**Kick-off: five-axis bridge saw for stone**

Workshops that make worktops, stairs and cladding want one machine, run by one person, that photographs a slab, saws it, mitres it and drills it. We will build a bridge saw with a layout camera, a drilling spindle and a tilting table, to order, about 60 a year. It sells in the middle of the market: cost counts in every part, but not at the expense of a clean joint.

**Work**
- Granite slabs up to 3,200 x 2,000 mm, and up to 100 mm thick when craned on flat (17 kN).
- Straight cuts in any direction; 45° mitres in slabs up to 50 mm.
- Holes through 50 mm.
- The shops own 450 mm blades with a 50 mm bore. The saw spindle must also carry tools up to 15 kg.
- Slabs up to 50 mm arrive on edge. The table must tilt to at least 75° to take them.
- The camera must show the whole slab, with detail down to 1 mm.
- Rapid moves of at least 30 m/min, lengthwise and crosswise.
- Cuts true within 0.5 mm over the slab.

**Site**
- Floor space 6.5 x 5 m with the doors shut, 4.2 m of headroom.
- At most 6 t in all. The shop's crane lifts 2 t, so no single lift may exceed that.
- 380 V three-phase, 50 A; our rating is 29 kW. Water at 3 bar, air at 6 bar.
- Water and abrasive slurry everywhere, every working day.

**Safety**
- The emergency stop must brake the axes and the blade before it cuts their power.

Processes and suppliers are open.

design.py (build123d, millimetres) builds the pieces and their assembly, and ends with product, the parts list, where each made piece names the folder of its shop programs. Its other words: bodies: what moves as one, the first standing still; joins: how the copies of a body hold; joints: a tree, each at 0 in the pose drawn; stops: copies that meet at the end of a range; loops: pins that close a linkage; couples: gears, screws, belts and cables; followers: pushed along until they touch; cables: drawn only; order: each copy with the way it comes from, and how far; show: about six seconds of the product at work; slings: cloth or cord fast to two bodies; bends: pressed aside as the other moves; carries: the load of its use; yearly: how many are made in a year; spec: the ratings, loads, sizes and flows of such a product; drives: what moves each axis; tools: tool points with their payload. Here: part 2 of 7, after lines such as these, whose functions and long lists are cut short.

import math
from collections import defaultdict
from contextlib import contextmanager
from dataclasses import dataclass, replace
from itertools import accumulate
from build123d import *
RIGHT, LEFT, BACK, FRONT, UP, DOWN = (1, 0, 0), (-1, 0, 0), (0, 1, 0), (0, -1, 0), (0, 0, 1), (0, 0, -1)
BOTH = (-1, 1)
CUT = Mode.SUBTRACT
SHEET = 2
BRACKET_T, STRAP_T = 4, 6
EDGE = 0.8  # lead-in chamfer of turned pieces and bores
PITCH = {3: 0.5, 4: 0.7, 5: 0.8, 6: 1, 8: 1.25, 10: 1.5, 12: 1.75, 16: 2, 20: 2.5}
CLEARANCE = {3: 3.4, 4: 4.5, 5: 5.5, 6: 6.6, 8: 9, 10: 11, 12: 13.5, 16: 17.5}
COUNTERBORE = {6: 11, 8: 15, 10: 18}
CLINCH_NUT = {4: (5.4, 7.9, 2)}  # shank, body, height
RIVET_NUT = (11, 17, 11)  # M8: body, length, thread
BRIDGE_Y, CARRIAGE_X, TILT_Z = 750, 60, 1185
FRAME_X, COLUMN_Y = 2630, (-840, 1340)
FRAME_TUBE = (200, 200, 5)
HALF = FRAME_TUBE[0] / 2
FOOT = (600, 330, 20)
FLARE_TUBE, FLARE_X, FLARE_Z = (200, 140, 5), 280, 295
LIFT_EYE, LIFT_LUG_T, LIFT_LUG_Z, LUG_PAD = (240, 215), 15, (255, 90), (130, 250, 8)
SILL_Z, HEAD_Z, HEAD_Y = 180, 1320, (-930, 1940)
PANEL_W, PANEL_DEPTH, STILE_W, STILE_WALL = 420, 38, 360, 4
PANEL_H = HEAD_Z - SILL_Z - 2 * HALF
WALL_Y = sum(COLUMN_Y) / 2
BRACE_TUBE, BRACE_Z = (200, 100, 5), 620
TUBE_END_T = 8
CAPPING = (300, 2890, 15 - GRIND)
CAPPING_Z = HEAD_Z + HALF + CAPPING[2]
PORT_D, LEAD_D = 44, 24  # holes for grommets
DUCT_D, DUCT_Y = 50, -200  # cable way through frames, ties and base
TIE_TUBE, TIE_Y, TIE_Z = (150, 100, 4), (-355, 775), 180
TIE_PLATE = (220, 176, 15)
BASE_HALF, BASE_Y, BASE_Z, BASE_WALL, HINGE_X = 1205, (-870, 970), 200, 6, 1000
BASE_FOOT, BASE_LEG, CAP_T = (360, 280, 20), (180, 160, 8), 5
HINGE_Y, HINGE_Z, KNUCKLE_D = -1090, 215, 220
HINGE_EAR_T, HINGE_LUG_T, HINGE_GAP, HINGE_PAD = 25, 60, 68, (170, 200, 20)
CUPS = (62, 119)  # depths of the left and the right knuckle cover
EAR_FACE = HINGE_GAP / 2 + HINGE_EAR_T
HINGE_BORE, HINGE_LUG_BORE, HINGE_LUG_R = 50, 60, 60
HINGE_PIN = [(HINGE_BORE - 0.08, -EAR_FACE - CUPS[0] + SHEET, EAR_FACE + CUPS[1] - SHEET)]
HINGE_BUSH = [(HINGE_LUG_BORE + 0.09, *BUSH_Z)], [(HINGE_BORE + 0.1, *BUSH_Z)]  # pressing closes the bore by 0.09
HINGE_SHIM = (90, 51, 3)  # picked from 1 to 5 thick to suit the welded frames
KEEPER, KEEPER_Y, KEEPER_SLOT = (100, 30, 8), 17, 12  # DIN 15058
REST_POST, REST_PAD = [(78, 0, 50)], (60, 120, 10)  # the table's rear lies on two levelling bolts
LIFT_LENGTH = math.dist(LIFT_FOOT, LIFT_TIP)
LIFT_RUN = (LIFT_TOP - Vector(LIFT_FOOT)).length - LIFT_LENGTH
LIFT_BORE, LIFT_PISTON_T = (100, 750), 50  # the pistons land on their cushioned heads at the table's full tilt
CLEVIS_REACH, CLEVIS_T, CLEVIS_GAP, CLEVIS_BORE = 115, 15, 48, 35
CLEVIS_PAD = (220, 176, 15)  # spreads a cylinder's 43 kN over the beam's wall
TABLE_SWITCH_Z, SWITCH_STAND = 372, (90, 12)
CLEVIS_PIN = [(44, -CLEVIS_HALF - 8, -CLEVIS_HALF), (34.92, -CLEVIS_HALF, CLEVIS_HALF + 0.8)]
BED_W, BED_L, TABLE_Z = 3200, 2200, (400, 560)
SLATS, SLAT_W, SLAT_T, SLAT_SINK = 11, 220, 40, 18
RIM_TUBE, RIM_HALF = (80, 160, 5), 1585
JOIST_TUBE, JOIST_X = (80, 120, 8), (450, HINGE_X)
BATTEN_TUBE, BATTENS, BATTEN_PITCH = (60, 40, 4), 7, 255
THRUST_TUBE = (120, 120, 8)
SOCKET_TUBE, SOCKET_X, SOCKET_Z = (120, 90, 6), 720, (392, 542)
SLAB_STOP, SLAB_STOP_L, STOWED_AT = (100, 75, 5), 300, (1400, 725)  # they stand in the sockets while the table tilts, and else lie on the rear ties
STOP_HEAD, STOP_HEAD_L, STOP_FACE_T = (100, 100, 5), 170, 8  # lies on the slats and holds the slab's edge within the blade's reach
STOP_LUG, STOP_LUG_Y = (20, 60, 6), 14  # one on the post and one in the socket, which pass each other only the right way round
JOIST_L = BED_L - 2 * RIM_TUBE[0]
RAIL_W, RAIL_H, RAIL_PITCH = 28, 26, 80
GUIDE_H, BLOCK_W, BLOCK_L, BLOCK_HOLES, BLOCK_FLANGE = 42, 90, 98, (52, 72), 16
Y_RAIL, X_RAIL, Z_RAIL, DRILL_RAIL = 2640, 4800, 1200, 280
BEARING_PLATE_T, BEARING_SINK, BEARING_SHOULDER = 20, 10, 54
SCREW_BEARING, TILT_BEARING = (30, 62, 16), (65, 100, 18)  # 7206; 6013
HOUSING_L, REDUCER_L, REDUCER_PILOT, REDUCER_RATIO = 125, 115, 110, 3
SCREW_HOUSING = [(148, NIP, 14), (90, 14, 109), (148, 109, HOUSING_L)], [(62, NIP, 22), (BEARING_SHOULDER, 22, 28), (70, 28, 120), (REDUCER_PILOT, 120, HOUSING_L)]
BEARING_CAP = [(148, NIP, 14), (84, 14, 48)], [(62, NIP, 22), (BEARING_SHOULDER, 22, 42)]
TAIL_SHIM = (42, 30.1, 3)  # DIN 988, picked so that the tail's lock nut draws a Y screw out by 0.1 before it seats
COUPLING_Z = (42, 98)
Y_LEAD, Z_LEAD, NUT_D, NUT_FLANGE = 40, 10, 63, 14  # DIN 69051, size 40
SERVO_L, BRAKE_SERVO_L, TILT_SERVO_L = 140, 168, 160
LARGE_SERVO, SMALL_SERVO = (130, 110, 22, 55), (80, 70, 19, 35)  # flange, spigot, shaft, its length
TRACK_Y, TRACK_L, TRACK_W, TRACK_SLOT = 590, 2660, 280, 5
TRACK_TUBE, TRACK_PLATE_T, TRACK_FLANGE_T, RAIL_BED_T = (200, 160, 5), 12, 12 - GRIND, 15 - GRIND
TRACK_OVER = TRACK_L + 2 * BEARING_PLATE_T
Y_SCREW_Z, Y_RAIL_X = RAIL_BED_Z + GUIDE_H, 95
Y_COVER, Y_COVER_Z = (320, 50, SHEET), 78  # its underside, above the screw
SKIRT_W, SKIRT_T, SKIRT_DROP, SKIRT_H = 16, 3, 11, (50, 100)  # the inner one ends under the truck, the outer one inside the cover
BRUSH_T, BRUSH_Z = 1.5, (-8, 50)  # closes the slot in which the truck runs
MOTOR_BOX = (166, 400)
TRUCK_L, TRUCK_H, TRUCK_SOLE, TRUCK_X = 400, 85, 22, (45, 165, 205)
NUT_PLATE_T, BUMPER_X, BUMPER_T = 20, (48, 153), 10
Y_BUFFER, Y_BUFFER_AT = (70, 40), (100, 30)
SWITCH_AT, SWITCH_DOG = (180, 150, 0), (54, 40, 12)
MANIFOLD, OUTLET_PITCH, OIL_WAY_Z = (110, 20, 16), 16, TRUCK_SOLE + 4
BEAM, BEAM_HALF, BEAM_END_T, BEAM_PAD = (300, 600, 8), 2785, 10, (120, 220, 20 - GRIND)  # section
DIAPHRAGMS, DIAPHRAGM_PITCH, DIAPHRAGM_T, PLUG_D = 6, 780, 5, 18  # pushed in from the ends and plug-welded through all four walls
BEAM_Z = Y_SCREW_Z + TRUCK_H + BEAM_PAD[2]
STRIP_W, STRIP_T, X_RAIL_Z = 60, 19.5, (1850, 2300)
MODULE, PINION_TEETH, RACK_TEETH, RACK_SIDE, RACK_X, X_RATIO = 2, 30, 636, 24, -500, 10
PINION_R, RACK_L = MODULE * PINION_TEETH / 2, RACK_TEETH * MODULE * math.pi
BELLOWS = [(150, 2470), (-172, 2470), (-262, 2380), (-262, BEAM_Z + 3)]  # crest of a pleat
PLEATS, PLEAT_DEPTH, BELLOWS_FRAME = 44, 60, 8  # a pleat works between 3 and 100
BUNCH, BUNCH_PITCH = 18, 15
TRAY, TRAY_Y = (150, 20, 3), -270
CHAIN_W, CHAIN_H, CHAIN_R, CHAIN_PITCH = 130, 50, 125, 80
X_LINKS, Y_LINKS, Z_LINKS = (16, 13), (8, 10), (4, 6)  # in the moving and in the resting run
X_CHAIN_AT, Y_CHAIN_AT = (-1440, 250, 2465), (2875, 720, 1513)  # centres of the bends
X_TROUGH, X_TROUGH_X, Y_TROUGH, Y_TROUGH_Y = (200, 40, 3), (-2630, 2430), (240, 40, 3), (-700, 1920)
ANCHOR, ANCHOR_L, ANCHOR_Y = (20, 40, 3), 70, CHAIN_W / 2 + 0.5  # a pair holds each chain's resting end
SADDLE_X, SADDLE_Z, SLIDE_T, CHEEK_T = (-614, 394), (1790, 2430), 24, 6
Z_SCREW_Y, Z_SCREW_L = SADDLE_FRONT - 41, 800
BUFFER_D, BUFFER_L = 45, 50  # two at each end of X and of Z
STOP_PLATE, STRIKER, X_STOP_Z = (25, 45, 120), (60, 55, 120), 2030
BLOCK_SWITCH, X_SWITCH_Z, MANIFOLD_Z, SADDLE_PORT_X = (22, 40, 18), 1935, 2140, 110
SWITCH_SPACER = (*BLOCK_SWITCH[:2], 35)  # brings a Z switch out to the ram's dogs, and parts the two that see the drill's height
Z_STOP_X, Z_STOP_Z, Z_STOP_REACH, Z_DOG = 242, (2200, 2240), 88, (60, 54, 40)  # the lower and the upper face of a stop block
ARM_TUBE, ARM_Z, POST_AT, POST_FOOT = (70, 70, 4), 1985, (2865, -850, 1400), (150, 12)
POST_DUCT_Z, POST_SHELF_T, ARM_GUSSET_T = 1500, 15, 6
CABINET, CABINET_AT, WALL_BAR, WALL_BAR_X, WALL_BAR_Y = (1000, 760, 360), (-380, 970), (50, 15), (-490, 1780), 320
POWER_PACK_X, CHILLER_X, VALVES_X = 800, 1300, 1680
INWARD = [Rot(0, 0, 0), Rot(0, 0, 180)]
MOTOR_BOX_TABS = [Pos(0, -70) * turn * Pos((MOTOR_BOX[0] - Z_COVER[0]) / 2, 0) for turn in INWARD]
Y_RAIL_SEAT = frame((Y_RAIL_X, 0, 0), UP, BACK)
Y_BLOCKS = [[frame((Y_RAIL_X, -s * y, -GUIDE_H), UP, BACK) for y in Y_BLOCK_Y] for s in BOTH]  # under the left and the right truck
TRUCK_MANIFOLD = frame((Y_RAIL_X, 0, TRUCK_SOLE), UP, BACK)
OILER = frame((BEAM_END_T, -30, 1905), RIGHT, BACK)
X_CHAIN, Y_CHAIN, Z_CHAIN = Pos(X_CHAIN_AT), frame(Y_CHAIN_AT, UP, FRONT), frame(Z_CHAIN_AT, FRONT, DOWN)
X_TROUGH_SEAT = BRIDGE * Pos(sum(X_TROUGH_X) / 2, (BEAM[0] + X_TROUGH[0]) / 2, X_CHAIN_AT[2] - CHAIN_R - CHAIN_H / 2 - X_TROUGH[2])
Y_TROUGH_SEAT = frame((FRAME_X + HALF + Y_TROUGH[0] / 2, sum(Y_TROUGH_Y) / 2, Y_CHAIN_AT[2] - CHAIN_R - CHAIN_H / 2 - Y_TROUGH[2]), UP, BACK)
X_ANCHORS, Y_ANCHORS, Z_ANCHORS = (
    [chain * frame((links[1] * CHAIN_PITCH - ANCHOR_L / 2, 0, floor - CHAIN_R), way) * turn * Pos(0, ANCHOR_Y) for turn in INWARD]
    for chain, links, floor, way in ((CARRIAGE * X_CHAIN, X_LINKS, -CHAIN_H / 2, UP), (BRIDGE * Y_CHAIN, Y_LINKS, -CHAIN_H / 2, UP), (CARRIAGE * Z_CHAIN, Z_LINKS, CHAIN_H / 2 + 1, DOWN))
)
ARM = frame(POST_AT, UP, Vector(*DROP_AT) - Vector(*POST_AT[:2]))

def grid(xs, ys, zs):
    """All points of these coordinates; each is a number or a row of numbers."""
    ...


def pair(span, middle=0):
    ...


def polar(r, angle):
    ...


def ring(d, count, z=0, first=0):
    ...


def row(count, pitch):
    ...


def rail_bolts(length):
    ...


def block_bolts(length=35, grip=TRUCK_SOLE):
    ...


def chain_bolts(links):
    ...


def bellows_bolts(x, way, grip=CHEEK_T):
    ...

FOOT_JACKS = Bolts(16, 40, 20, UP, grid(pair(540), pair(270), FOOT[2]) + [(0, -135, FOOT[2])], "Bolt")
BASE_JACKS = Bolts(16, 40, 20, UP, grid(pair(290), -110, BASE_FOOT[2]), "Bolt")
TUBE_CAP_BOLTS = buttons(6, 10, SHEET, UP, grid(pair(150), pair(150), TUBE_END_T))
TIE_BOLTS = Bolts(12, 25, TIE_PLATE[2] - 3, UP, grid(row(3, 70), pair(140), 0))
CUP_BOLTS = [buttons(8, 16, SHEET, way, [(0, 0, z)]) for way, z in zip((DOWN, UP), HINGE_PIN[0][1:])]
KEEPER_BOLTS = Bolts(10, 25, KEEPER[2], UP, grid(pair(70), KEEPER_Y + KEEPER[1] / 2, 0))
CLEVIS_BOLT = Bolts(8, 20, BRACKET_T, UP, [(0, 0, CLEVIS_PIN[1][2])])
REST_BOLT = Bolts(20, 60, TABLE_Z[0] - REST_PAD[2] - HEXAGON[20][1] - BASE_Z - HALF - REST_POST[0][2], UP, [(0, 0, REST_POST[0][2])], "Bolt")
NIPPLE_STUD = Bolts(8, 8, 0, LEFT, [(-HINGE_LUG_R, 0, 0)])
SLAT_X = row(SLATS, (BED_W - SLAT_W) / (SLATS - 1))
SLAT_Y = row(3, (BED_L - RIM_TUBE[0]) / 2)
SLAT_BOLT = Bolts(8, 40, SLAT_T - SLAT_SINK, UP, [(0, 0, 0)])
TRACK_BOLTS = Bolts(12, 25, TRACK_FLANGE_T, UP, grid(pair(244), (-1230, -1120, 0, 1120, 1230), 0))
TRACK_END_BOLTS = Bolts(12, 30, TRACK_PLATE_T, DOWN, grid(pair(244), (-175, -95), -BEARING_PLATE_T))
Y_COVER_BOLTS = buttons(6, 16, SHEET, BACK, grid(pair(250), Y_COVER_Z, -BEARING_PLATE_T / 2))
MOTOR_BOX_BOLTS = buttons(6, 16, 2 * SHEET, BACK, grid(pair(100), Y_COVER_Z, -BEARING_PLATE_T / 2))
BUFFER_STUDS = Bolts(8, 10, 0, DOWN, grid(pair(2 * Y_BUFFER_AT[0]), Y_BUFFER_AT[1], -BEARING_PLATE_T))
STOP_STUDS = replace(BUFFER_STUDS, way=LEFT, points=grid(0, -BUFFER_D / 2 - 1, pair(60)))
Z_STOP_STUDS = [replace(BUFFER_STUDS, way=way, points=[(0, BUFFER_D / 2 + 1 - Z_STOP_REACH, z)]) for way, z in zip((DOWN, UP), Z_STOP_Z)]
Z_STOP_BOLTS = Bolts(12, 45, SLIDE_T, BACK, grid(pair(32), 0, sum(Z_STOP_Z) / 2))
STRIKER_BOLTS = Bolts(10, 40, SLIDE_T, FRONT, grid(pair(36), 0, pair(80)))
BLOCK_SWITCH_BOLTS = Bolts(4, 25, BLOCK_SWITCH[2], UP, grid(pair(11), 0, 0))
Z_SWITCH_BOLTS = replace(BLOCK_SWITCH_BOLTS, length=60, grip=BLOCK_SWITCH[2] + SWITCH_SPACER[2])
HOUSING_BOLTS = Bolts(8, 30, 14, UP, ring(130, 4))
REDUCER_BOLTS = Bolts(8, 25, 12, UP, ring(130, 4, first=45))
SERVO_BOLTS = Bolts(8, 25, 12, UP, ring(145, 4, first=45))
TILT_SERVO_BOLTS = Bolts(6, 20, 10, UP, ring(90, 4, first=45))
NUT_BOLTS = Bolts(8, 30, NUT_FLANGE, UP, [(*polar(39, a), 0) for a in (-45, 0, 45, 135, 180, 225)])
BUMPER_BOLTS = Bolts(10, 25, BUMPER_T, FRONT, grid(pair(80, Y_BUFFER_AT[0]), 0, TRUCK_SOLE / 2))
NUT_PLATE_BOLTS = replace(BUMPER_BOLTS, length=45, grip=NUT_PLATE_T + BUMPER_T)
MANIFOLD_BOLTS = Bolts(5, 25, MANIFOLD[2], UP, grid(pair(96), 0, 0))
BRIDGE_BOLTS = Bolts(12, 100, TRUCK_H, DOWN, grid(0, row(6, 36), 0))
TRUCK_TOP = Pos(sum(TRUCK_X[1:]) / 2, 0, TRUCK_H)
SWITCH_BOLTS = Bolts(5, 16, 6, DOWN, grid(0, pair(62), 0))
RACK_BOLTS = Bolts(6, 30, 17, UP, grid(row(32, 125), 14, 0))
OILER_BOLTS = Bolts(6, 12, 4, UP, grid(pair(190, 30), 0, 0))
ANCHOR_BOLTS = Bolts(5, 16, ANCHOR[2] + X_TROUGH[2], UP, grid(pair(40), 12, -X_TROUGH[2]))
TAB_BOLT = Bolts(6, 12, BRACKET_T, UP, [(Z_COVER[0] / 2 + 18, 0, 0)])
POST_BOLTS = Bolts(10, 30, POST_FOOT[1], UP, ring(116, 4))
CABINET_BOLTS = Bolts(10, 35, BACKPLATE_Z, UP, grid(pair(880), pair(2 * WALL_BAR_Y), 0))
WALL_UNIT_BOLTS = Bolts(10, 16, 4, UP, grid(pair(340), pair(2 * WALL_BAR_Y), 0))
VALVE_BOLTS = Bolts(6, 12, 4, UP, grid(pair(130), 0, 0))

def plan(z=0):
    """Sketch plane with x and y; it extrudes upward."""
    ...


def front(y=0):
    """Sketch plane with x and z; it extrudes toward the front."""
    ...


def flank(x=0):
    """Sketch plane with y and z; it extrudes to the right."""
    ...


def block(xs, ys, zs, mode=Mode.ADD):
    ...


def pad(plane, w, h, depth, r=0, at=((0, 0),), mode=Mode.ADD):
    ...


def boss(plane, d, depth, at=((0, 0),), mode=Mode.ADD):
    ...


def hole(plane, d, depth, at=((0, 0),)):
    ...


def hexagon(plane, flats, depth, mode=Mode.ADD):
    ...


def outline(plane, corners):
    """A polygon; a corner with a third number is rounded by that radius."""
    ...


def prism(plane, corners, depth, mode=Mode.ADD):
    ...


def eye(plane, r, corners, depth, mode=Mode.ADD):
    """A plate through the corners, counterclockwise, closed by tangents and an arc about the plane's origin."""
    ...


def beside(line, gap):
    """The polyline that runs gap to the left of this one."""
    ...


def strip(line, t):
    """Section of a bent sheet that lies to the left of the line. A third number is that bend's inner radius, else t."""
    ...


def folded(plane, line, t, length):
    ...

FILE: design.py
def box_tube(plane, size, length, r=None):
    w, h, wall = size
    r = r or 2 * wall
    with BuildSketch(plane) as s:
        RectangleRounded(w, h, r)
        RectangleRounded(w - 2 * wall, h - 2 * wall, r - wall, mode=CUT)
    extrude(s.sketch, length, dir=plane.z_dir)


def channel(size, length):
    """A channel along x, open upward, its back on z = 0."""
    w, h, wall = size
    block(pair(length), pair(w), (0, h))
    block(pair(length), pair(w - 2 * wall), (wall, h), CUT)


def angle_bar(size, length):
    """An angle along x, its corner on that axis."""
    w, h, wall = size
    prism(flank(-length / 2), [(0, 0), (w, 0), (w, wall), (wall, wall), (wall, h), (0, h)], length)


def mitre(point, outward):
    split(bisect_by=Plane(point, z_dir=outward), keep=Keep.BOTTOM)


def contour(rows, edge, inside=False):
    """(radius, z) along rows of a turned piece, with a chamfer on each outer corner."""
    points, s = [], -1 if inside else 1
    for k, (d, z0, z1) in enumerate(rows):
        r, c = d / 2, min(edge, (z1 - z0) / 2)
        low, high = (c and (not 0 <= n < len(rows) or s * (d - rows[n][0]) > 2 * c) for n in (k - 1, k + 1))
        points += [(r - s * c, z0), (r, z0 + c)] if low else [(r, z0)]
        points += [(r, z1 - c), (r - s * c, z1)] if high else [(r, z1)]
    return points


def spun(points, plane=Plane.XY, mode=Mode.ADD):
    """Revolves (radius, z) corners about the plane's normal."""
    revolve(outline(Plane(plane.origin, plane.x_dir, -plane.y_dir), points), Axis(plane.origin, plane.z_dir), mode=mode)


def bore(rows, plane=Plane.XY, edge=EDGE, floor=None):
    """A stepped bore with chamfered mouths; floor (0 or -1) names an end that stays sharp."""
    points = contour(rows, edge, inside=True)
    if edge and floor is not None:
        points = [(rows[0][0] / 2, rows[0][1])] + points[2:] if floor == 0 else points[:-2] + [(rows[-1][0] / 2, rows[-1][2])]
    spun([(0, rows[0][1]), *points, (0, rows[-1][2])], plane, CUT)


def turned(outside, inside=(), plane=Plane.XY, edge=EDGE):
    spun([(0, outside[0][1]), *contour(outside, edge), (0, outside[-1][2])], plane)
    if inside:
        bore(inside, plane, edge, 0 if inside[0][1] > outside[0][1] else -1 if inside[-1][2] < outside[-1][2] else None)


def room_for(rows, plane=Plane.XY, gap=0.05):
    """The room in which a bought unit's moving part turns."""
    for d, z0, z1 in rows:
        hole(plane.offset(z0 - gap), d + 2 * gap, z1 - z0 + 2 * gap)


def drill(seats, d, depth):
    with Locations(*seats):
        Cylinder(d / 2, abs(depth), align=(Align.CENTER, Align.CENTER, Align.MIN if depth > 0 else Align.MAX), mode=CUT)


def clear(bolts, sink=0):
    """Clearance holes, with counterbores sink deep."""
    drill(bolts.seats(-0.5), CLEARANCE[bolts.d], bolts.grip + 0.5)
    if sink:
        drill(bolts.seats(bolts.grip), COUNTERBORE[bolts.d], sink)


def tap(bolts, through=0):
    """Tapped holes through a wall, or blind with room under the screw and the tap."""
    d, pitch = bolts.d, bolts.fine or PITCH[bolts.d]
    depth = through or math.ceil(bolts.length - bolts.grip + 2 * pitch)
    drill(bolts.seats(), d, -depth)
    if not through:
        drill(bolts.seats(), round(d - pitch + 0.01, 1), -depth - 2 * pitch)


def ream(pins, side, through=0):
    """Dowel holes in the piece that lies along the pins' way (side 1) or against it (-1); a blind one ends in the drill's point."""
    r, depth = pins.d / 2, through or pins.grip + 2
    for point in pins.points:
        spun([(0, 0), (r, 0), (r, depth), (0, depth + 0.6 * r)], Plane(point, z_dir=Vector(pins.way) * side), CUT)


def clinch(bolts):
    """Holes for clinch nuts, where sheet is too thin to tap."""
    drill(bolts.seats(), CLINCH_NUT[bolts.d][0], -SHEET)


# ---------------------------------------------------------------- side frames
FLARE_LEAN = math.degrees(math.atan2(FLARE_X - HALF, FLARE_Z - FOOT[2]))
BRACE_RUN, BRACE_RISE = HEAD_Y[1] - 20 - COLUMN_Y[1] - HALF, HEAD_Z - HALF - BRACE_Z
BRACE_LEAN = math.degrees(math.atan2(BRACE_RUN, BRACE_RISE))


def corner_strut(size, length, lean):
    """A tube along z across a square corner; its long face lies on y = 0."""
    box_tube(Plane((0, size[1] / 2, 0)), size, length)
    mitre((0, 0, 0), (0, *polar(1, lean - 90)))
    mitre((0, 0, length), (0, *polar(1, lean)))


def make_column():
    with BuildPart() as p:
        box_tube(plan(), FRAME_TUBE, HEAD_Z - HALF - FOOT[2])
    return p.part


def make_sill_tube():
    length = COLUMN_Y[1] - COLUMN_Y[0] - 2 * HALF
    with BuildPart() as p:
        box_tube(front(length / 2), FRAME_TUBE, length)
        hole(plan(), DUCT_D, HALF, [(0, DUCT_Y - WALL_Y)])
        hole(flank(-HALF), DUCT_D, 2 * HALF, [(TIE_Y[0] - WALL_Y, TIE_Z - SILL_Z)])
    return p.part


def make_head_tube():
    with BuildPart() as p:
        box_tube(front(HEAD_Y[1]), FRAME_TUBE, HEAD_Y[1] - HEAD_Y[0])
        hole(plan(), DUCT_D, -HALF, [(0, DUCT_Y)])
    return p.part


def make_stile():
    with BuildPart() as p:
        box_tube(plan(), (2 * HALF, STILE_W, STILE_WALL), PANEL_H)
    return p.part


def make_wall_panel():
    with BuildPart() as p:
        pad(plan(), PANEL_W, PANEL_H, SHEET)
    return p.part


def make_brace():
    with BuildPart() as p:
        corner_strut(BRACE_TUBE, math.hypot(BRACE_RUN, BRACE_RISE), BRACE_LEAN)
    return p.part


def make_flare():
    with BuildPart() as p:
        corner_strut(FLARE_TUBE, math.hypot(FLARE_X - HALF, FLARE_Z - FOOT[2]), FLARE_LEAN)
    return p.part


def on_flare(z, lift=0):
    """The x of the flare's slanted face at a height, or of a face lift above it."""
    lean = math.radians(FLARE_LEAN)
    return HALF + (FLARE_Z - z) * math.tan(lean) + lift / math.cos(lean)


def make_lug_pad():
    with BuildPart() as p:
        pad(plan(), *LUG_PAD, r=8)
    return p.part


def make_lifting_lug():
    root = [(on_flare(z, LUG_PAD[2]) - LIFT_EYE[0], z - LIFT_EYE[1]) for z in LIFT_LUG_Z]
    with BuildPart() as p:
        eye(front(LIFT_LUG_T / 2), 40, root, LIFT_LUG_T)
        hole(front(LIFT_LUG_T / 2), 36, LIFT_LUG_T)
    return p.part


def make_foot_plate():
    with BuildPart() as p:
        pad(plan(), *FOOT, r=8)
        tap(FOOT_JACKS, FOOT[2])
        hole(plan(), 22, FOOT[2], grid(pair(450), pair(270), 0) + [(-45, -135)])  # for M20 anchors
    return p.part


def make_tube_end():
    with BuildPart() as p:
        pad(plan(), 2 * HALF, 2 * HALF, TUBE_END_T, r=10)
        pad(plan(), 120, 120, TUBE_END_T, r=20, mode=CUT)
        tap(TUBE_CAP_BOLTS, TUBE_END_T)
    return p.part


def make_tube_cap():
    with BuildPart() as p:
        pad(plan(TUBE_END_T), 2 * HALF - 4, 2 * HALF - 4, SHEET, r=8)
        hole(plan(TUBE_END_T), PORT_D, SHEET)
        clear(TUBE_CAP_BOLTS)
    return p.part


def make_grommet(d, wall):
    with BuildPart() as p:
        turned([(d + 3, -wall - 3, -wall), (d, -wall, 0), (d + 6, 0, 4)], [(d - 6, -wall - 3, 4)])
    return p.part


def make_capping_plate():
    with BuildPart() as p:
        pad(plan(), *CAPPING[:2], -CAPPING[2], at=[(0, sum(HEAD_Y) / 2 - TRACK_Y)])
        tap(TRACK_BOLTS, CAPPING[2])
    return p.part


def make_tie_pad():
    with BuildPart() as p:
        pad(plan(), *TIE_PLATE[:2], -TIE_PLATE[2], r=8)
        hole(plan(), DUCT_D, -TIE_PLATE[2])
        tap(TIE_BOLTS, TIE_PLATE[2])
    return p.part


def make_wall_bar():
    with BuildPart() as p:
        block(WALL_BAR_X, pair(WALL_BAR[0]), (-WALL_BAR[1], 0))
        tap(CABINET_BOLTS.at(Pos(0, WALL_BAR_Y)), WALL_BAR[1])
        tap(WALL_UNIT_BOLTS.at(Pos(POWER_PACK_X, WALL_BAR_Y), Pos(CHILLER_X, WALL_BAR_Y)), WALL_BAR[1])
        tap(VALVE_BOLTS.at(Pos(VALVES_X, 0)), WALL_BAR[1])
    return p.part


def make_post_shelf():
    with BuildPart() as p:
        root = FRAME_X + HALF - POST_AT[0]
        eye(plan(), 80, [(root, 80), (root, -80)], -POST_SHELF_T)
        hole(plan(), DUCT_D, -POST_SHELF_T)
        tap(POST_BOLTS.at(Rot(*ARM.orientation)), POST_SHELF_T)
    return p.part


def make_y_trough():
    with BuildPart() as p:
        channel(Y_TROUGH, Y_TROUGH_Y[1] - Y_TROUGH_Y[0])
        clear(ANCHOR_BOLTS.at(*Y_ANCHORS).at(Y_TROUGH_SEAT.inverse()))
    return p.part


# ---------------------------------------------------------------- base, hinges and lifting cylinders
TIE_FACE = FRAME_X - HALF - TIE_PLATE[2]


def make_base_beam():
    with BuildPart() as p:
        box_tube(flank(-BASE_HALF), (2 * HALF, 2 * HALF, BASE_WALL), 2 * BASE_HALF)
    return p.part


def make_base_runner():
    with BuildPart() as p:
        box_tube(front(BASE_Y[1] - HALF), FRAME_TUBE, BASE_Y[1] - BASE_Y[0] - 2 * HALF)
        hole(flank(-HALF), DUCT_D, 2 * HALF, [(TIE_Y[0], TIE_Z - BASE_Z)])
    return p.part


def make_base_cap():
    with BuildPart() as p:
        pad(plan(), 2 * HALF, 2 * HALF, CAP_T, r=12)
    return p.part


def make_base_leg():
    with BuildPart() as p:
        box_tube(plan(), BASE_LEG, BASE_Z - HALF - BASE_FOOT[2])
    return p.part


def make_base_foot():
    with BuildPart() as p:
        pad(plan(), *BASE_FOOT, r=8)
        tap(BASE_JACKS, BASE_FOOT[2])
        hole(plan(), 22, BASE_FOOT[2], BASE_JACKS.at(INWARD[1]).points)  # for M20 anchors
    return p.part


def make_tie():
    with BuildPart() as p:
        box_tube(plan(TIE_BOLTS.grip), TIE_TUBE, TIE_FACE - TIE_BOLTS.grip - HINGE_X - HALF)
    return p.part


def make_tie_flange():
    with BuildPart() as p:
        pad(plan(), *TIE_PLATE[:2], TIE_BOLTS.grip, r=8)
        hole(plan(), DUCT_D, TIE_BOLTS.grip)
        clear(TIE_BOLTS)
    return p.part


def make_hinge_ear():
    reach = BASE_Y[0] - HALF - HINGE_Y
    with BuildPart() as p:
        boss(plan(), KNUCKLE_D, HINGE_EAR_T)
        block((0, reach), pair(160, BASE_Z - HINGE_Z), (0, HINGE_EAR_T))
        bore([(HINGE_BORE, 0, HINGE_EAR_T)], floor=0)
        tap(KEEPER_BOLTS.at(Pos(0, 0, HINGE_EAR_T)), HINGE_EAR_T)
    return p.part


def make_hinge_lug():
    top = TABLE_Z[0] - HINGE_PAD[2] - HINGE_Z
    with BuildPart() as p:
        eye(plan(-HINGE_LUG_T / 2), HINGE_LUG_R, [(115, top), (0, top)], HINGE_LUG_T)
        bore([(HINGE_LUG_BORE, *pair(HINGE_LUG_T))], floor=0)
        tap(NIPPLE_STUD)
        drill(NIPPLE_STUD.seats(), 6.8, -HINGE_LUG_R)  # grease way
    return p.part


def make_hinge_pad():
    with BuildPart() as p:
        pad(plan(), *HINGE_PAD, r=6)
    return p.part


def make_hinge_bush():
    with BuildPart() as p:
        turned(*HINGE_BUSH)
    return p.part


def make_grease_nipple():
    with BuildPart() as p:  # DIN 71412 A
        turned([(NIPPLE_STUD.d, -NIPPLE_STUD.length, 0), (5, 0, 7), (6.5, 7, 11)], edge=0.5)
        hexagon(plan(), 9, 4)
    return p.part


def make_hinge_pin():
    with BuildPart() as p:
        turned(HINGE_PIN)
        block(pair(HINGE_BORE), (KEEPER_Y, HINGE_BORE), pair(KEEPER_SLOT, EAR_FACE + KEEPER[2] / 2), CUT)
        for bolt in CUP_BOLTS:
            tap(bolt)
    return p.part


def make_hinge_shim():
    with BuildPart() as p:
        boss(plan(), HINGE_SHIM[0], HINGE_SHIM[2])
        hole(plan(), *HINGE_SHIM[1:])
    return p.part


def make_pin_keeper():
    with BuildPart() as p:
        pad(plan(), *KEEPER, r=3, at=[(0, KEEPER_Y + KEEPER[1] / 2)])
        clear(KEEPER_BOLTS)
    return p.part


def cup_line(depth):
    """Outer face of a knuckle cover, from its screw hole to its rim."""
    return [(CLEARANCE[8] / 2, 0), (KNUCKLE_D / 2, 0, 8), (KNUCKLE_D / 2, depth)]


def make_short_knuckle_cover():
    with BuildPart() as p:
        spun(strip(cup_line(CUPS[0]), SHEET))
    return p.part


def make_long_knuckle_cover():
    with BuildPart() as p:
        spun(strip(cup_line(CUPS[1]), SHEET))
    return p.part


def make_rest_post():
    with BuildPart() as p:
        turned(REST_POST)
        tap(REST_BOLT, REST_POST[0][2])
    return p.part


def make_rest_pad():
    with BuildPart() as p:
        pad(plan(), *REST_PAD, r=6)
    return p.part


def make_switch_stand():
    with BuildPart() as p:
        block((BASE_Z + HALF - TABLE_SWITCH_Z, 18), pair(SWITCH_STAND[0]), (0, SWITCH_STAND[1]))
        tap(SWITCH_BOLTS, SWITCH_STAND[1])
    return p.part


def make_clevis_pad():
    with BuildPart() as p:
        pad(plan(), *CLEVIS_PAD, r=15)
    return p.part


def make_clevis_ear():
    with BuildPart() as p:
        eye(plan(), 42, [(CLEVIS_REACH, -44), (CLEVIS_REACH, 44)], CLEVIS_T)
        bore([(CLEVIS_BORE, 0, CLEVIS_T)], floor=0)
    return p.part


def make_clevis_pin():
    with BuildPart() as p:
        turned(CLEVIS_PIN)
        tap(CLEVIS_BOLT)
    return p.part


def make_pin_washer():
    with BuildPart() as p:
        boss(plan(), CLEVIS_PIN[0][0], BRACKET_T)
        hole(plan(), CLEARANCE[CLEVIS_BOLT.d], BRACKET_T)
    return p.part


def make_lift_barrel():
    with BuildPart() as p:
        turned([(95, 80, 760), (104, 760, 810)], [(80, *LIFT_BORE), (45, LIFT_BORE[1], 810)])
        eye(flank(-20), 40, [(30, 82), (-30, 82)], 40)
        hole(flank(-20), CLEVIS_BORE, 40)
        block((44, 90), pair(60), (110, 200))  # load-holding valve
    return p.part


def make_lift_rod():
    piston = LIFT_BORE[1] - LIFT_RUN
    with BuildPart() as p:
        turned([(79.9, piston - LIFT_PISTON_T, piston), (44.9, piston, LIFT_LENGTH - 50), (36, LIFT_LENGTH - 50, LIFT_LENGTH - 25)])
        boss(flank(-20), 80, 40, [(0, LIFT_LENGTH)])
        hole(flank(-20), CLEVIS_BORE, 40, [(0, LIFT_LENGTH)])
    return p.part


# ---------------------------------------------------------------- table
def rivet_nut_holes(size):
    hole(plan(size[1] / 2), RIVET_NUT[0], -size[2], grid(SLAT_X, 0, 0))


def make_table_rim():
    with BuildPart() as p:
        box_tube(flank(-RIM_HALF), RIM_TUBE, 2 * RIM_HALF)
        rivet_nut_holes(RIM_TUBE)
    return p.part


def make_table_side():
    with BuildPart() as p:
        box_tube(front(JOIST_L / 2), RIM_TUBE, JOIST_L)
    return p.part


def make_rim_cap():
    with BuildPart() as p:
        pad(plan(), *RIM_TUBE[:2], CAP_T, r=10)
    return p.part


def make_joist():
    with BuildPart() as p:
        box_tube(front(JOIST_L / 2), JOIST_TUBE, JOIST_L)
    return p.part


def make_batten():
    half = RIM_HALF - RIM_TUBE[0]
    with BuildPart() as p:
        box_tube(flank(-half), BATTEN_TUBE, 2 * half)
    return p.part


def make_middle_batten():
    with BuildPart() as p:
        add(make_batten())
        rivet_nut_holes(BATTEN_TUBE)
    return p.part


def make_thrust_tube():
    length = JOIST_X[1] - JOIST_X[0] - JOIST_TUBE[0]
    with BuildPart() as p:
        box_tube(flank(-length / 2), THRUST_TUBE, length)
    return p.part


def make_stop_socket():
    with BuildPart() as p:
        box_tube(plan(), SOCKET_TUBE, SOCKET_Z[1] - SOCKET_Z[0])
    return p.part


def make_slab_stop():
    with BuildPart() as p:
        box_tube(plan(), SLAB_STOP, SLAB_STOP_L)
    return p.part


def make_stop_head():
    with BuildPart() as p:
        box_tube(plan(), STOP_HEAD, STOP_HEAD_L)
    return p.part


def make_stop_face():
    with BuildPart() as p:
        pad(plan(), *STOP_HEAD[:2], STOP_FACE_T, r=10)
    return p.part


def make_stop_lug():
    with BuildPart() as p:
        pad(plan(), *STOP_LUG, r=3)
    return p.part


def make_slat():
    with BuildPart() as p:
        pad(plan(), SLAT_W, BED_L, SLAT_T)
        clear(SLAT_BOLT.at(*[Pos(0, y) for y in SLAT_Y]), SLAT_SINK)
    return p.part


# ---------------------------------------------------------------- guides, screws, reducers and servos
def rail_section(gap=0):
    w = RAIL_W / 2
    half = [(w, 0), (w, 8), (w - 4, 12), (w - 4, 16), (w, 20), (w, RAIL_H - 2), (w - 2, RAIL_H)]
    return beside(half + [(-y, z) for y, z in half[::-1]], -gap)


def rail(length):
    with BuildPart() as p:
        prism(flank(-length / 2), rail_section(), length)
        clear(rail_bolts(length), RAIL_H)
    return p.part


def make_y_rail():
    return rail(Y_RAIL)


def make_x_rail():
    return rail(X_RAIL)


def make_z_rail():
    return rail(Z_RAIL)


def make_drill_rail():
    return rail(DRILL_RAIL)


def make_guide_block():
    with BuildPart() as p:
        block(pair(BLOCK_L), pair(58), (6, GUIDE_H - 2))
        block(pair(72), pair(BLOCK_W), (GUIDE_H - BLOCK_FLANGE, GUIDE_H))
        prism(flank(-BLOCK_L / 2), rail_section(0.03), BLOCK_L, CUT)
        tap(block_bolts(), BLOCK_FLANGE)
    return p.part


def bearing_ring(size, inner):
    """One ring of a ball bearing; the balls are drawn as a ridge on the inner ring."""
    d, outer, width = size
    middle, ball = (d + outer) / 4, (outer - d) / 7
    land, crown = (middle - ball / 2, middle + ball) if inner else (middle + ball / 2, middle + ball + 0.02)
    flat = 0.4 * ball
    foot = flat + (crown - land) * 0.4
    back = d / 2 if inner else outer / 2
    with BuildPart() as p:
        spun([(back, 0), (land, 0), (land, width / 2 - foot), (crown, width / 2 - flat), (crown, width / 2 + flat), (land, width / 2 + foot), (land, width), (back, width)])
    return p.part


def make_thrust_inner_ring():
    return bearing_ring(SCREW_BEARING, True)


def make_thrust_outer_ring():
    return bearing_ring(SCREW_BEARING, False)


def make_tilt_inner_ring():
    return bearing_ring(TILT_BEARING, True)


def make_tilt_outer_ring():
    return bearing_ring(TILT_BEARING, False)


LOCK_NUT_Z = 2 * SCREW_BEARING[2] - BEARING_SINK
SCREW_END = [(30, -BEARING_SINK, LOCK_NUT_Z + 16), (25, LOCK_NUT_Z + 16, 68)]


def make_y_ball_screw():
    shoulder = BEARING_SINK + TAIL_SHIM[2] - TRACK_OVER
    with BuildPart() as p:
        turned([(30, -TRACK_OVER - SCREW_END[0][2], shoulder), (40, shoulder, -BEARING_SINK), *SCREW_END])
    return p.part


def make_tail_shim():
    outside, inside, t = TAIL_SHIM
    with BuildPart() as p:  # a pack of rings, drawn as one
        boss(plan(), outside, -t)
        hole(plan(), inside, -t)
    return p.part


def make_z_ball_screw():
    with BuildPart() as p:
        turned([(40, -Z_SCREW_L, -BEARING_SINK), *SCREW_END])
    return p.part


def make_ball_nut():
    with BuildPart() as p:
        turned([(NUT_D - 0.04, -79, 0), (93, 0, NUT_FLANGE)], [(40.1, -79, NUT_FLANGE)])
        block(pair(100), pair(70), pair(200), Mode.INTERSECT)
        drill(NUT_BOLTS.seats(), CLEARANCE[8], NUT_FLANGE)
    return p.part


def make_lock_nut():
    with BuildPart() as p:
        turned([(40, 0, 2), (45, 2, 14)], [(30, 0, 14)], edge=0.5)
        pad(plan(2), 5, 5, 12, at=ring(45, 4), mode=CUT)
    return p.part


def make_coupling():
    low, high = COUPLING_Z
    with BuildPart() as p:
        turned([(55, low, low + 20), (46, low + 20, high - 20), (55, high - 20, high)], [(25, low, high)])
    return p.part


def make_screw_housing():
    with BuildPart() as p:
        turned(*SCREW_HOUSING)
        clear(HOUSING_BOLTS)
        hole(plan(HOUSING_L), 9, -16, HOUSING_BOLTS.points)  # ways for the driver
        tap(REDUCER_BOLTS.at(Pos(0, 0, HOUSING_L)), 16)
        hole(front(), 14, 50, [(0, COUPLING_Z[0] + 10), (0, COUPLING_Z[1] - 10)])  # ways to the coupling's clamp screws
    return p.part


def make_bearing_cap():
    with BuildPart() as p:
        turned(*BEARING_CAP)
        clear(HOUSING_BOLTS)
    return p.part


def bearing_seat(place):
    """Seat of a ball screw's bearing in its plate, with the threads for housing or cap."""
    hole(Plane(place), BEARING_SHOULDER, -BEARING_PLATE_T)
    bore([(SCREW_BEARING[1], -BEARING_SINK, 0)], Plane(place), floor=0)
    tap(HOUSING_BOLTS.at(place), BEARING_PLATE_T)


REDUCER_CARRIER = [(25, -55, -5), (40, -5, 24), (90, 24, 54)]
REDUCER_SUN = [(24, 34, 56), (44, 56, 106)]


def make_reducer_case():
    with BuildPart() as p:
        turned([(REDUCER_PILOT - 0.04, -4, 0), (110, 0, 85)])
        pad(plan(), 120, 120, 12, r=14)
        pad(plan(85), LARGE_SERVO[0], LARGE_SERVO[0], REDUCER_L - 85, r=12)
        room_for(REDUCER_CARRIER + REDUCER_SUN)
        hole(plan(REDUCER_L), LARGE_SERVO[1], -9)
        clear(REDUCER_BOLTS)
        tap(SERVO_BOLTS.at(Pos(0, 0, REDUCER_L)))
    return p.part


def make_reducer_output():
    with BuildPart() as p:
        turned(REDUCER_CARRIER, [(24.2, 33, 54)], edge=0.5)
    return p.part


def make_reducer_input():
    with BuildPart() as p:
        turned(REDUCER_SUN, [(LARGE_SERVO[2], 59, 106)], edge=0.5)
    return p.part


def rotor_rows(size, length):
    """Shaft, front bearing, magnets, rear bearing, and the disc of brake and encoder."""
    flange, _, shaft, reach = size
    return [(shaft, -reach, 4), (shaft + 20, 4, 18), (flange * 0.55, 18, length - 56), (shaft + 10, length - 56, length - 30), (flange * 0.4, length - 30, length - 20)]


def servo_sockets(size, length):
    """Mouths of the power and the encoder socket."""
    return [(s * 16, -size[0] / 2 - 5, length - 18) for s in BOTH]

def servo(size, length, bolts):
    flange, spigot, *_ = size
    with BuildPart() as p:
        pad(plan(), flange, flange, length - 36, r=8)
        pad(plan(bolts.grip), 40, 40, length, r=8, at=[Vector(q) + Vector(q).normalized() * 15 for q in bolts.points], mode=CUT)
        turned([(spigot - 0.04, -4, 0), (flange * 0.75, 0, length)], edge=1)
        boss(front(), 22, flange / 2 + 5, [(x, z) for x, _, z in servo_sockets(size, length)])
        room_for(rotor_rows(size, length))
        clear(bolts)
    return p.part


def rotor(size, length):
    with BuildPart() as p:
        turned(rotor_rows(size, length), edge=0.5)
    return p.part


def make_servo():
    return servo(LARGE_SERVO, SERVO_L, SERVO_BOLTS)


def make_servo_rotor():
    return rotor(LARGE_SERVO, SERVO_L)


def make_brake_servo():
    return servo(LARGE_SERVO, BRAKE_SERVO_L, SERVO_BOLTS)


def make_brake_servo_rotor():
    return rotor(LARGE_SERVO, BRAKE_SERVO_L)


def make_tilt_servo():
    return servo(SMALL_SERVO, TILT_SERVO_L, TILT_SERVO_BOLTS)


def make_tilt_servo_rotor():
    return rotor(SMALL_SERVO, TILT_SERVO_L)


# ---------------------------------------------------------------- Y tracks
def make_track_flange():
    with BuildPart() as p:
        pad(plan(), TRACK_W, TRACK_L, TRACK_FLANGE_T)
        with BuildSketch():  # slots, to set the tracks parallel and to the bridge's span
            with Locations(*TRACK_BOLTS.points):
                SlotCenterToCenter(TRACK_SLOT, CLEARANCE[TRACK_BOLTS.d])
        extrude(amount=TRACK_FLANGE_T, mode=CUT)
    return p.part


def make_track_tube():
    length = TRACK_L - 2 * TRACK_PLATE_T
    with BuildPart() as p:
        box_tube(front(length / 2), TRACK_TUBE, length)
    return p.part


def make_track_end():
    top = -GUIDE_H - RAIL_BED_T
    with BuildPart() as p:
        block(pair(TRACK_W), (top - TRACK_TUBE[1], top), (-BEARING_PLATE_T - TRACK_PLATE_T, -BEARING_PLATE_T))
        clear(TRACK_END_BOLTS)
    return p.part


def make_rail_bed():
    with BuildPart() as p:
        pad(plan(), TRACK_W, TRACK_L, -RAIL_BED_T)
        tap(rail_bolts(Y_RAIL).at(Y_RAIL_SEAT), RAIL_BED_T)
    return p.part


def skirt(height):
    """A cold-formed angle along the rail bed's edge; it ends short of the bearing plates, so that water drains."""
    with BuildPart() as p:
        angle_bar((SKIRT_W, height, SKIRT_T), TRACK_L - 20)
    return p.part


def make_inner_skirt():
    return skirt(SKIRT_H[0])


def make_outer_skirt():
    return skirt(SKIRT_H[1])


def make_y_brush():
    with BuildPart() as p:  # its bristles, drawn as a strip, part round the truck
        block(pair(BRUSH_T), pair(TRACK_L - 2, TRACK_Y), BRUSH_Z)
        block(pair(BRUSH_T), pair(TRUCK_L + 2, BRIDGE_Y), (BRUSH_Z[0], OIL_WAY_Z + 3), CUT)
    return p.part


def make_switch_dog():
    with BuildPart() as p:
        pad(plan(), *SWITCH_DOG)
    return p.part


def make_bearing_plate():
    wide = Y_COVER[0] / 2 - SHEET - 1
    half = [(TRACK_W / 2, CAPPING_Z + 1 - Y_SCREW_Z), (TRACK_W / 2, -GUIDE_H), (wide, -GUIDE_H), (wide, Y_COVER_Z, 3)]
    with BuildPart() as p:
        prism(plan(), half + [(-x, *rest) for x, *rest in half[::-1]], -BEARING_PLATE_T)
        bearing_seat(Pos())
        tap(TRACK_END_BOLTS, BEARING_PLATE_T)
        tap(BUFFER_STUDS)
        tap(Y_COVER_BOLTS)
        tap(MOTOR_BOX_BOLTS)
        tap(TAB_BOLT.at(*MOTOR_BOX_TABS))
    return p.part


def buffer(d, length):
    with BuildPart() as p:
        turned([(BUFFER_STUDS.d, -BUFFER_STUDS.length, 0), (d, 0, length)])
    return p.part


def make_buffer():
    return buffer(BUFFER_D, BUFFER_L)


def make_y_buffer():
    return buffer(*Y_BUFFER)


def make_y_cover():
    with BuildPart() as p:  # a cold-formed channel, longer than the brake
        channel(Y_COVER, TRACK_OVER)
        across = [q[0] for q in Y_COVER_BOLTS.points]
        hole(plan(), CLEARANCE[6], SHEET, grid(pair(TRACK_OVER - BEARING_PLATE_T), across, 0))
        hole(plan(), CLEARANCE[6], SHEET, grid((TRACK_OVER - BEARING_PLATE_T) / 2, [q[0] for q in MOTOR_BOX_BOLTS.points], 0))
    return p.part


def make_motor_box():
    (w, length), top, low, step = MOTOR_BOX, Y_COVER_Z + 2 * SHEET, -95, -60
    with BuildPart() as p:
        folded(plan(), [(w / 2, low), (w / 2, top), (-w / 2, top), (-w / 2, low)], SHEET, length - 3 * SHEET)
        folded(flank(3 * SHEET - w / 2), [(top, -BEARING_PLATE_T), (top, length), (step, length)], SHEET, w - 6 * SHEET)
        for s in BOTH:
            block((s * w / 2, s * (w / 2 - SHEET)), (low, top - 3 * SHEET), (length - 10, length))
        prism(flank(-w), [(low, length - 130), (step, length - 100), (step, length), (low, length)], 2 * w, CUT)
        clear(MOTOR_BOX_BOLTS)
    return p.part


def make_truck():
    inner, cheek, outer = TRUCK_X
    with BuildPart() as p:
        prism(front(TRUCK_L / 2), [(inner, 0), (outer, 0), (outer, TRUCK_H), (cheek, TRUCK_H), (cheek, TRUCK_SOLE), (inner, TRUCK_SOLE)], TRUCK_L)
        for seats in Y_BLOCKS:
            clear(block_bolts().at(*seats))
        tap(MANIFOLD_BOLTS.at(TRUCK_MANIFOLD))
        hole(flank(cheek), 7, outer - cheek, [(0, OIL_WAY_Z)])  # for the oil tube
        clear(BRIDGE_BOLTS.at(TRUCK_TOP))
        tap(SWITCH_BOLTS.at(Pos(SWITCH_AT)))
        for s in BOTH:
            tap(replace(NUT_PLATE_BOLTS, way=(0, s, 0)).at(Pos(0, s * TRUCK_L / 2)))
    return p.part


def make_nut_plate():
    with BuildPart() as p:
        prism(front(), [(-52, -38, 8), (52, -38, 8), (52, -6), (BUMPER_X[1], -6, 4), (BUMPER_X[1], 38, 4), (-52, 38, 8)], NUT_PLATE_T)
        bore([(NUT_D, 0, NUT_PLATE_T)], front(), floor=0)
        tap(NUT_BOLTS.at(front(-NUT_PLATE_T).location), NUT_PLATE_T)
        clear(NUT_PLATE_BOLTS)
    return p.part


def make_bumper_plate():
    with BuildPart() as p:
        pad(front(), BUMPER_X[1] - BUMPER_X[0], Y_BUFFER[0], BUMPER_T, r=4, at=[(sum(BUMPER_X) / 2, Y_BUFFER_AT[1])])
        clear(BUMPER_BOLTS)
    return p.part


def make_oil_manifold():
    with BuildPart() as p:
        pad(plan(), *MANIFOLD, r=2)
        clear(MANIFOLD_BOLTS)
    return p.part


def make_limit_switch():
    with BuildPart() as p:
        pad(plan(), 40, 76, -SWITCH_BOLTS.grip, r=5)
        pad(plan(), 40, 40, -120, r=4)
        clear(SWITCH_BOLTS)
    return p.part


def make_block_switch():
    with BuildPart() as p:
        pad(plan(), *BLOCK_SWITCH, r=2)
        clear(BLOCK_SWITCH_BOLTS)
    return p.part


def make_switch_spacer():
    with BuildPart() as p:
        pad(plan(), *SWITCH_SPACER)
        clear(Z_SWITCH_BOLTS)
    return p.part


# ---------------------------------------------------------------- bridge
def make_beam():
    w, h, _ = BEAM
    stations = row(DIAPHRAGMS, DIAPHRAGM_PITCH)
    with BuildPart() as p:
        box_tube(flank(-BEAM_HALF), BEAM, 2 * BEAM_HALF)
        hole(front(w / 2), PLUG_D, w, grid(stations, row(3, 220), 0))
        hole(plan(-h / 2), PLUG_D, h, grid(stations, 0, 0))
    return p.part


def make_diaphragm():
    w, h, wall = BEAM
    with BuildPart() as p:  # it stands on the beam's floor, against the wall that carries the rails
        pad(flank(-DIAPHRAGM_T / 2), w - 2 * wall - 2, h - 2 * wall - 2, DIAPHRAGM_T, r=20, at=[(-1, -1)])
        hole(flank(-DIAPHRAGM_T / 2), 140, DIAPHRAGM_T, grid(0, pair(260), 0))
    return p.part


def make_beam_pad():
    with BuildPart() as p:
        pad(plan(), *BEAM_PAD, r=8)
        tap(BRIDGE_BOLTS, BEAM_PAD[2])
    return p.part


def make_beam_end():
    with BuildPart() as p:
        prism(flank(), [(165, BEAM_Z - 3, 5), (165, BELLOWS[0][1] + 3, 5), *beside(BELLOWS, -3)[1:3], (BELLOWS[3][0] - 3, BEAM_Z - 3, 5)], BEAM_END_T)
        clear(bellows_bolts(0, RIGHT, BEAM_END_T))
        tap(OILER_BOLTS.at(OILER), BEAM_END_T)
    return p.part


def make_rail_strip():
    with BuildPart() as p:
        pad(plan(), X_RAIL, STRIP_W, -STRIP_T)
        tap(rail_bolts(X_RAIL), STRIP_T)
    return p.part


def make_rack_strip():
    with BuildPart() as p:
        pad(plan(), 4000, 40, -STRIP_T, at=[(0, RACK_BOLTS.points[0][1])])
        tap(RACK_BOLTS, STRIP_T)
    return p.part


def make_rack():
    """Its pitch line lies on y = 0. The teeth of the bought set are left plain."""
    with BuildPart() as p:
        block(pair(RACK_L), (0.1, RACK_SIDE - MODULE), (0, RACK_SIDE))
        clear(RACK_BOLTS, RACK_SIDE)
    return p.part


def make_pinion():
    with BuildPart() as p:
        turned([(2 * PINION_R, -63, -39), (52, -39, -12)], [(25, -63, -12)])
    return p.part


def make_stop_plate():
    with BuildPart() as p:
        block((0, STOP_PLATE[0]), (-STOP_PLATE[1], 0), pair(STOP_PLATE[2]))
        tap(STOP_STUDS)
    return p.part


def make_stop_block():
    with BuildPart() as p:
        block(pair(Z_DOG[0]), (-Z_STOP_REACH, 0), Z_STOP_Z)
        tap(Z_STOP_BOLTS)
        tap(Z_STOP_STUDS[1], Z_STOP_Z[1] - Z_STOP_Z[0])
    return p.part


def make_striker():
    with BuildPart() as p:
        block(pair(STRIKER[0]), (0, STRIKER[1]), pair(STRIKER[2]))
        tap(STRIKER_BOLTS)
    return p.part


def make_bellows_tray():
    with BuildPart() as p:
        angle_bar(TRAY, 2 * BEAM_HALF)
    return p.part


def make_x_trough():
    with BuildPart() as p:
        channel(X_TROUGH, X_TROUGH_X[1] - X_TROUGH_X[0])
        clear(ANCHOR_BOLTS.at(*X_ANCHORS).at(X_TROUGH_SEAT.inverse()))
    return p.part


BELLOWS_X = [(-BEAM_HALF, CARRIAGE_X + SADDLE_X[0] - CHEEK_T), (CARRIAGE_X + SADDLE_X[1] + CHEEK_T, BEAM_HALF)]
BELLOWS_L = [b - a for a, b in BELLOWS_X]


def bellows(length, outward):
    pitch = (length - 2 * BELLOWS_FRAME - BUNCH * BUNCH_PITCH) / (PLEATS - BUNCH)
    stations = accumulate([(BUNCH_PITCH if 0 < k <= 2 * BUNCH else pitch) / 2 for k in range(2 * PLEATS)], initial=BELLOWS_FRAME)
    folds = [beside(BELLOWS, gap) + beside(BELLOWS, gap + 2)[::-1] for gap in (PLEAT_DEPTH - 1, 0)]
    with BuildPart() as p:
        loft([outline(flank(x), folds[k % 2]) for k, x in enumerate(stations)], ruled=True)
        for x, way in ((0, LEFT), (length, RIGHT)):
            prism(flank(x), BELLOWS + beside(BELLOWS, PLEAT_DEPTH + 2)[::-1], -way[0] * BELLOWS_FRAME)
            drill(bellows_bolts(x, way).seats(), CLEARANCE[5] if way == outward else 5, -BELLOWS_FRAME)
    return p.part


def make_left_bellows():
    return bellows(BELLOWS_L[0], LEFT)


def make_right_bellows():
    return bellows(BELLOWS_L[1], RIGHT)


def energy_chain(links):
    """The bend lies about the origin and both runs point along x."""
    moving, resting = (n * CHAIN_PITCH for n in links)
    bend = [Rot(0, 0, a) * Pos(0, CHAIN_R) for a in range(0, 180, 18)]
    runs = [[Pos(k * CHAIN_PITCH / 2, s * CHAIN_R) * Rot(0, 0, 90 - 90 * s) for k in range(2 * n)] for s, n in zip((1, -1), links)]
    pins, middles = bend[2::2] + runs[0][::2] + runs[1][::2], bend[1::2] + runs[0][1::2] + runs[1][1::2]
    with BuildPart() as p:
        with BuildSketch(front(CHAIN_W / 2), front(8 - CHAIN_W / 2)):
            Circle(CHAIN_R + CHAIN_H / 2)
            Circle(CHAIN_R - CHAIN_H / 2, mode=CUT)
            Rectangle(2 * CHAIN_R, 4 * CHAIN_R, align=(Align.MIN, Align.CENTER), mode=CUT)
            for z, length in ((CHAIN_R, moving), (-CHAIN_R, resting)):
                with Locations((length / 2, z)):
                    Rectangle(length, CHAIN_H)
            with Locations(*pins):
                Circle(10, mode=CUT)
                with Locations((0, CHAIN_H / 2), (0, -CHAIN_H / 2)):
                    Rectangle(4, 20, mode=CUT)
        extrude(amount=8)
        with BuildSketch(front(CHAIN_W / 2 - 4)):
            with Locations(*middles):
                with Locations((0, CHAIN_H / 2 - 4), (0, 4 - CHAIN_H / 2)):
                    Rectangle(44, 3)
        extrude(amount=CHAIN_W - 8)
        block((moving - 70, moving), pair(CHAIN_W - 8), (CHAIN_R - CHAIN_H / 2, CHAIN_R - CHAIN_H / 2 + 7))
        tap(chain_bolts(links), 7)
    return p.part


def make_x_chain():
    return energy_chain(X_LINKS)


def make_y_chain():
    return energy_chain(Y_LINKS)


def make_z_chain():
    return energy_chain(Z_LINKS)


def make_chain_anchor():
    with BuildPart() as p:
        angle_bar(ANCHOR, ANCHOR_L)
        hole(front(ANCHOR[2]), 20, ANCHOR[2], [(0, CHAIN_H / 2)])  # takes the last link's pin
        clear(ANCHOR_BOLTS)
    return p.part


def make_y_chain_arm():
    x, z = BEAM_HALF + BEAM_END_T, Y_CHAIN_AT[2] + CHAIN_R - CHAIN_H / 2 - STRAP_T
    bolts = chain_bolts(Y_LINKS).at(Pos(-x, 0, -z) * Y_CHAIN)
    with BuildPart() as p:
        folded(front(bolts.points[0].Y + 35), [(0, 230), (0, 0, 8), (145, 0)], STRAP_T, 70)
        clear(bolts)
    return p.part


def make_oiler():
    with BuildPart() as p:
        pad(plan(), 214, 80, OILER_BOLTS.grip, r=6, at=[(30, 0)])
        pad(plan(), 110, 104, 110, r=12, at=[(5, 0)])
        boss(plan(), 60, 80, [(80, 0)])  # pump
        clear(OILER_BOLTS)
    return p.part
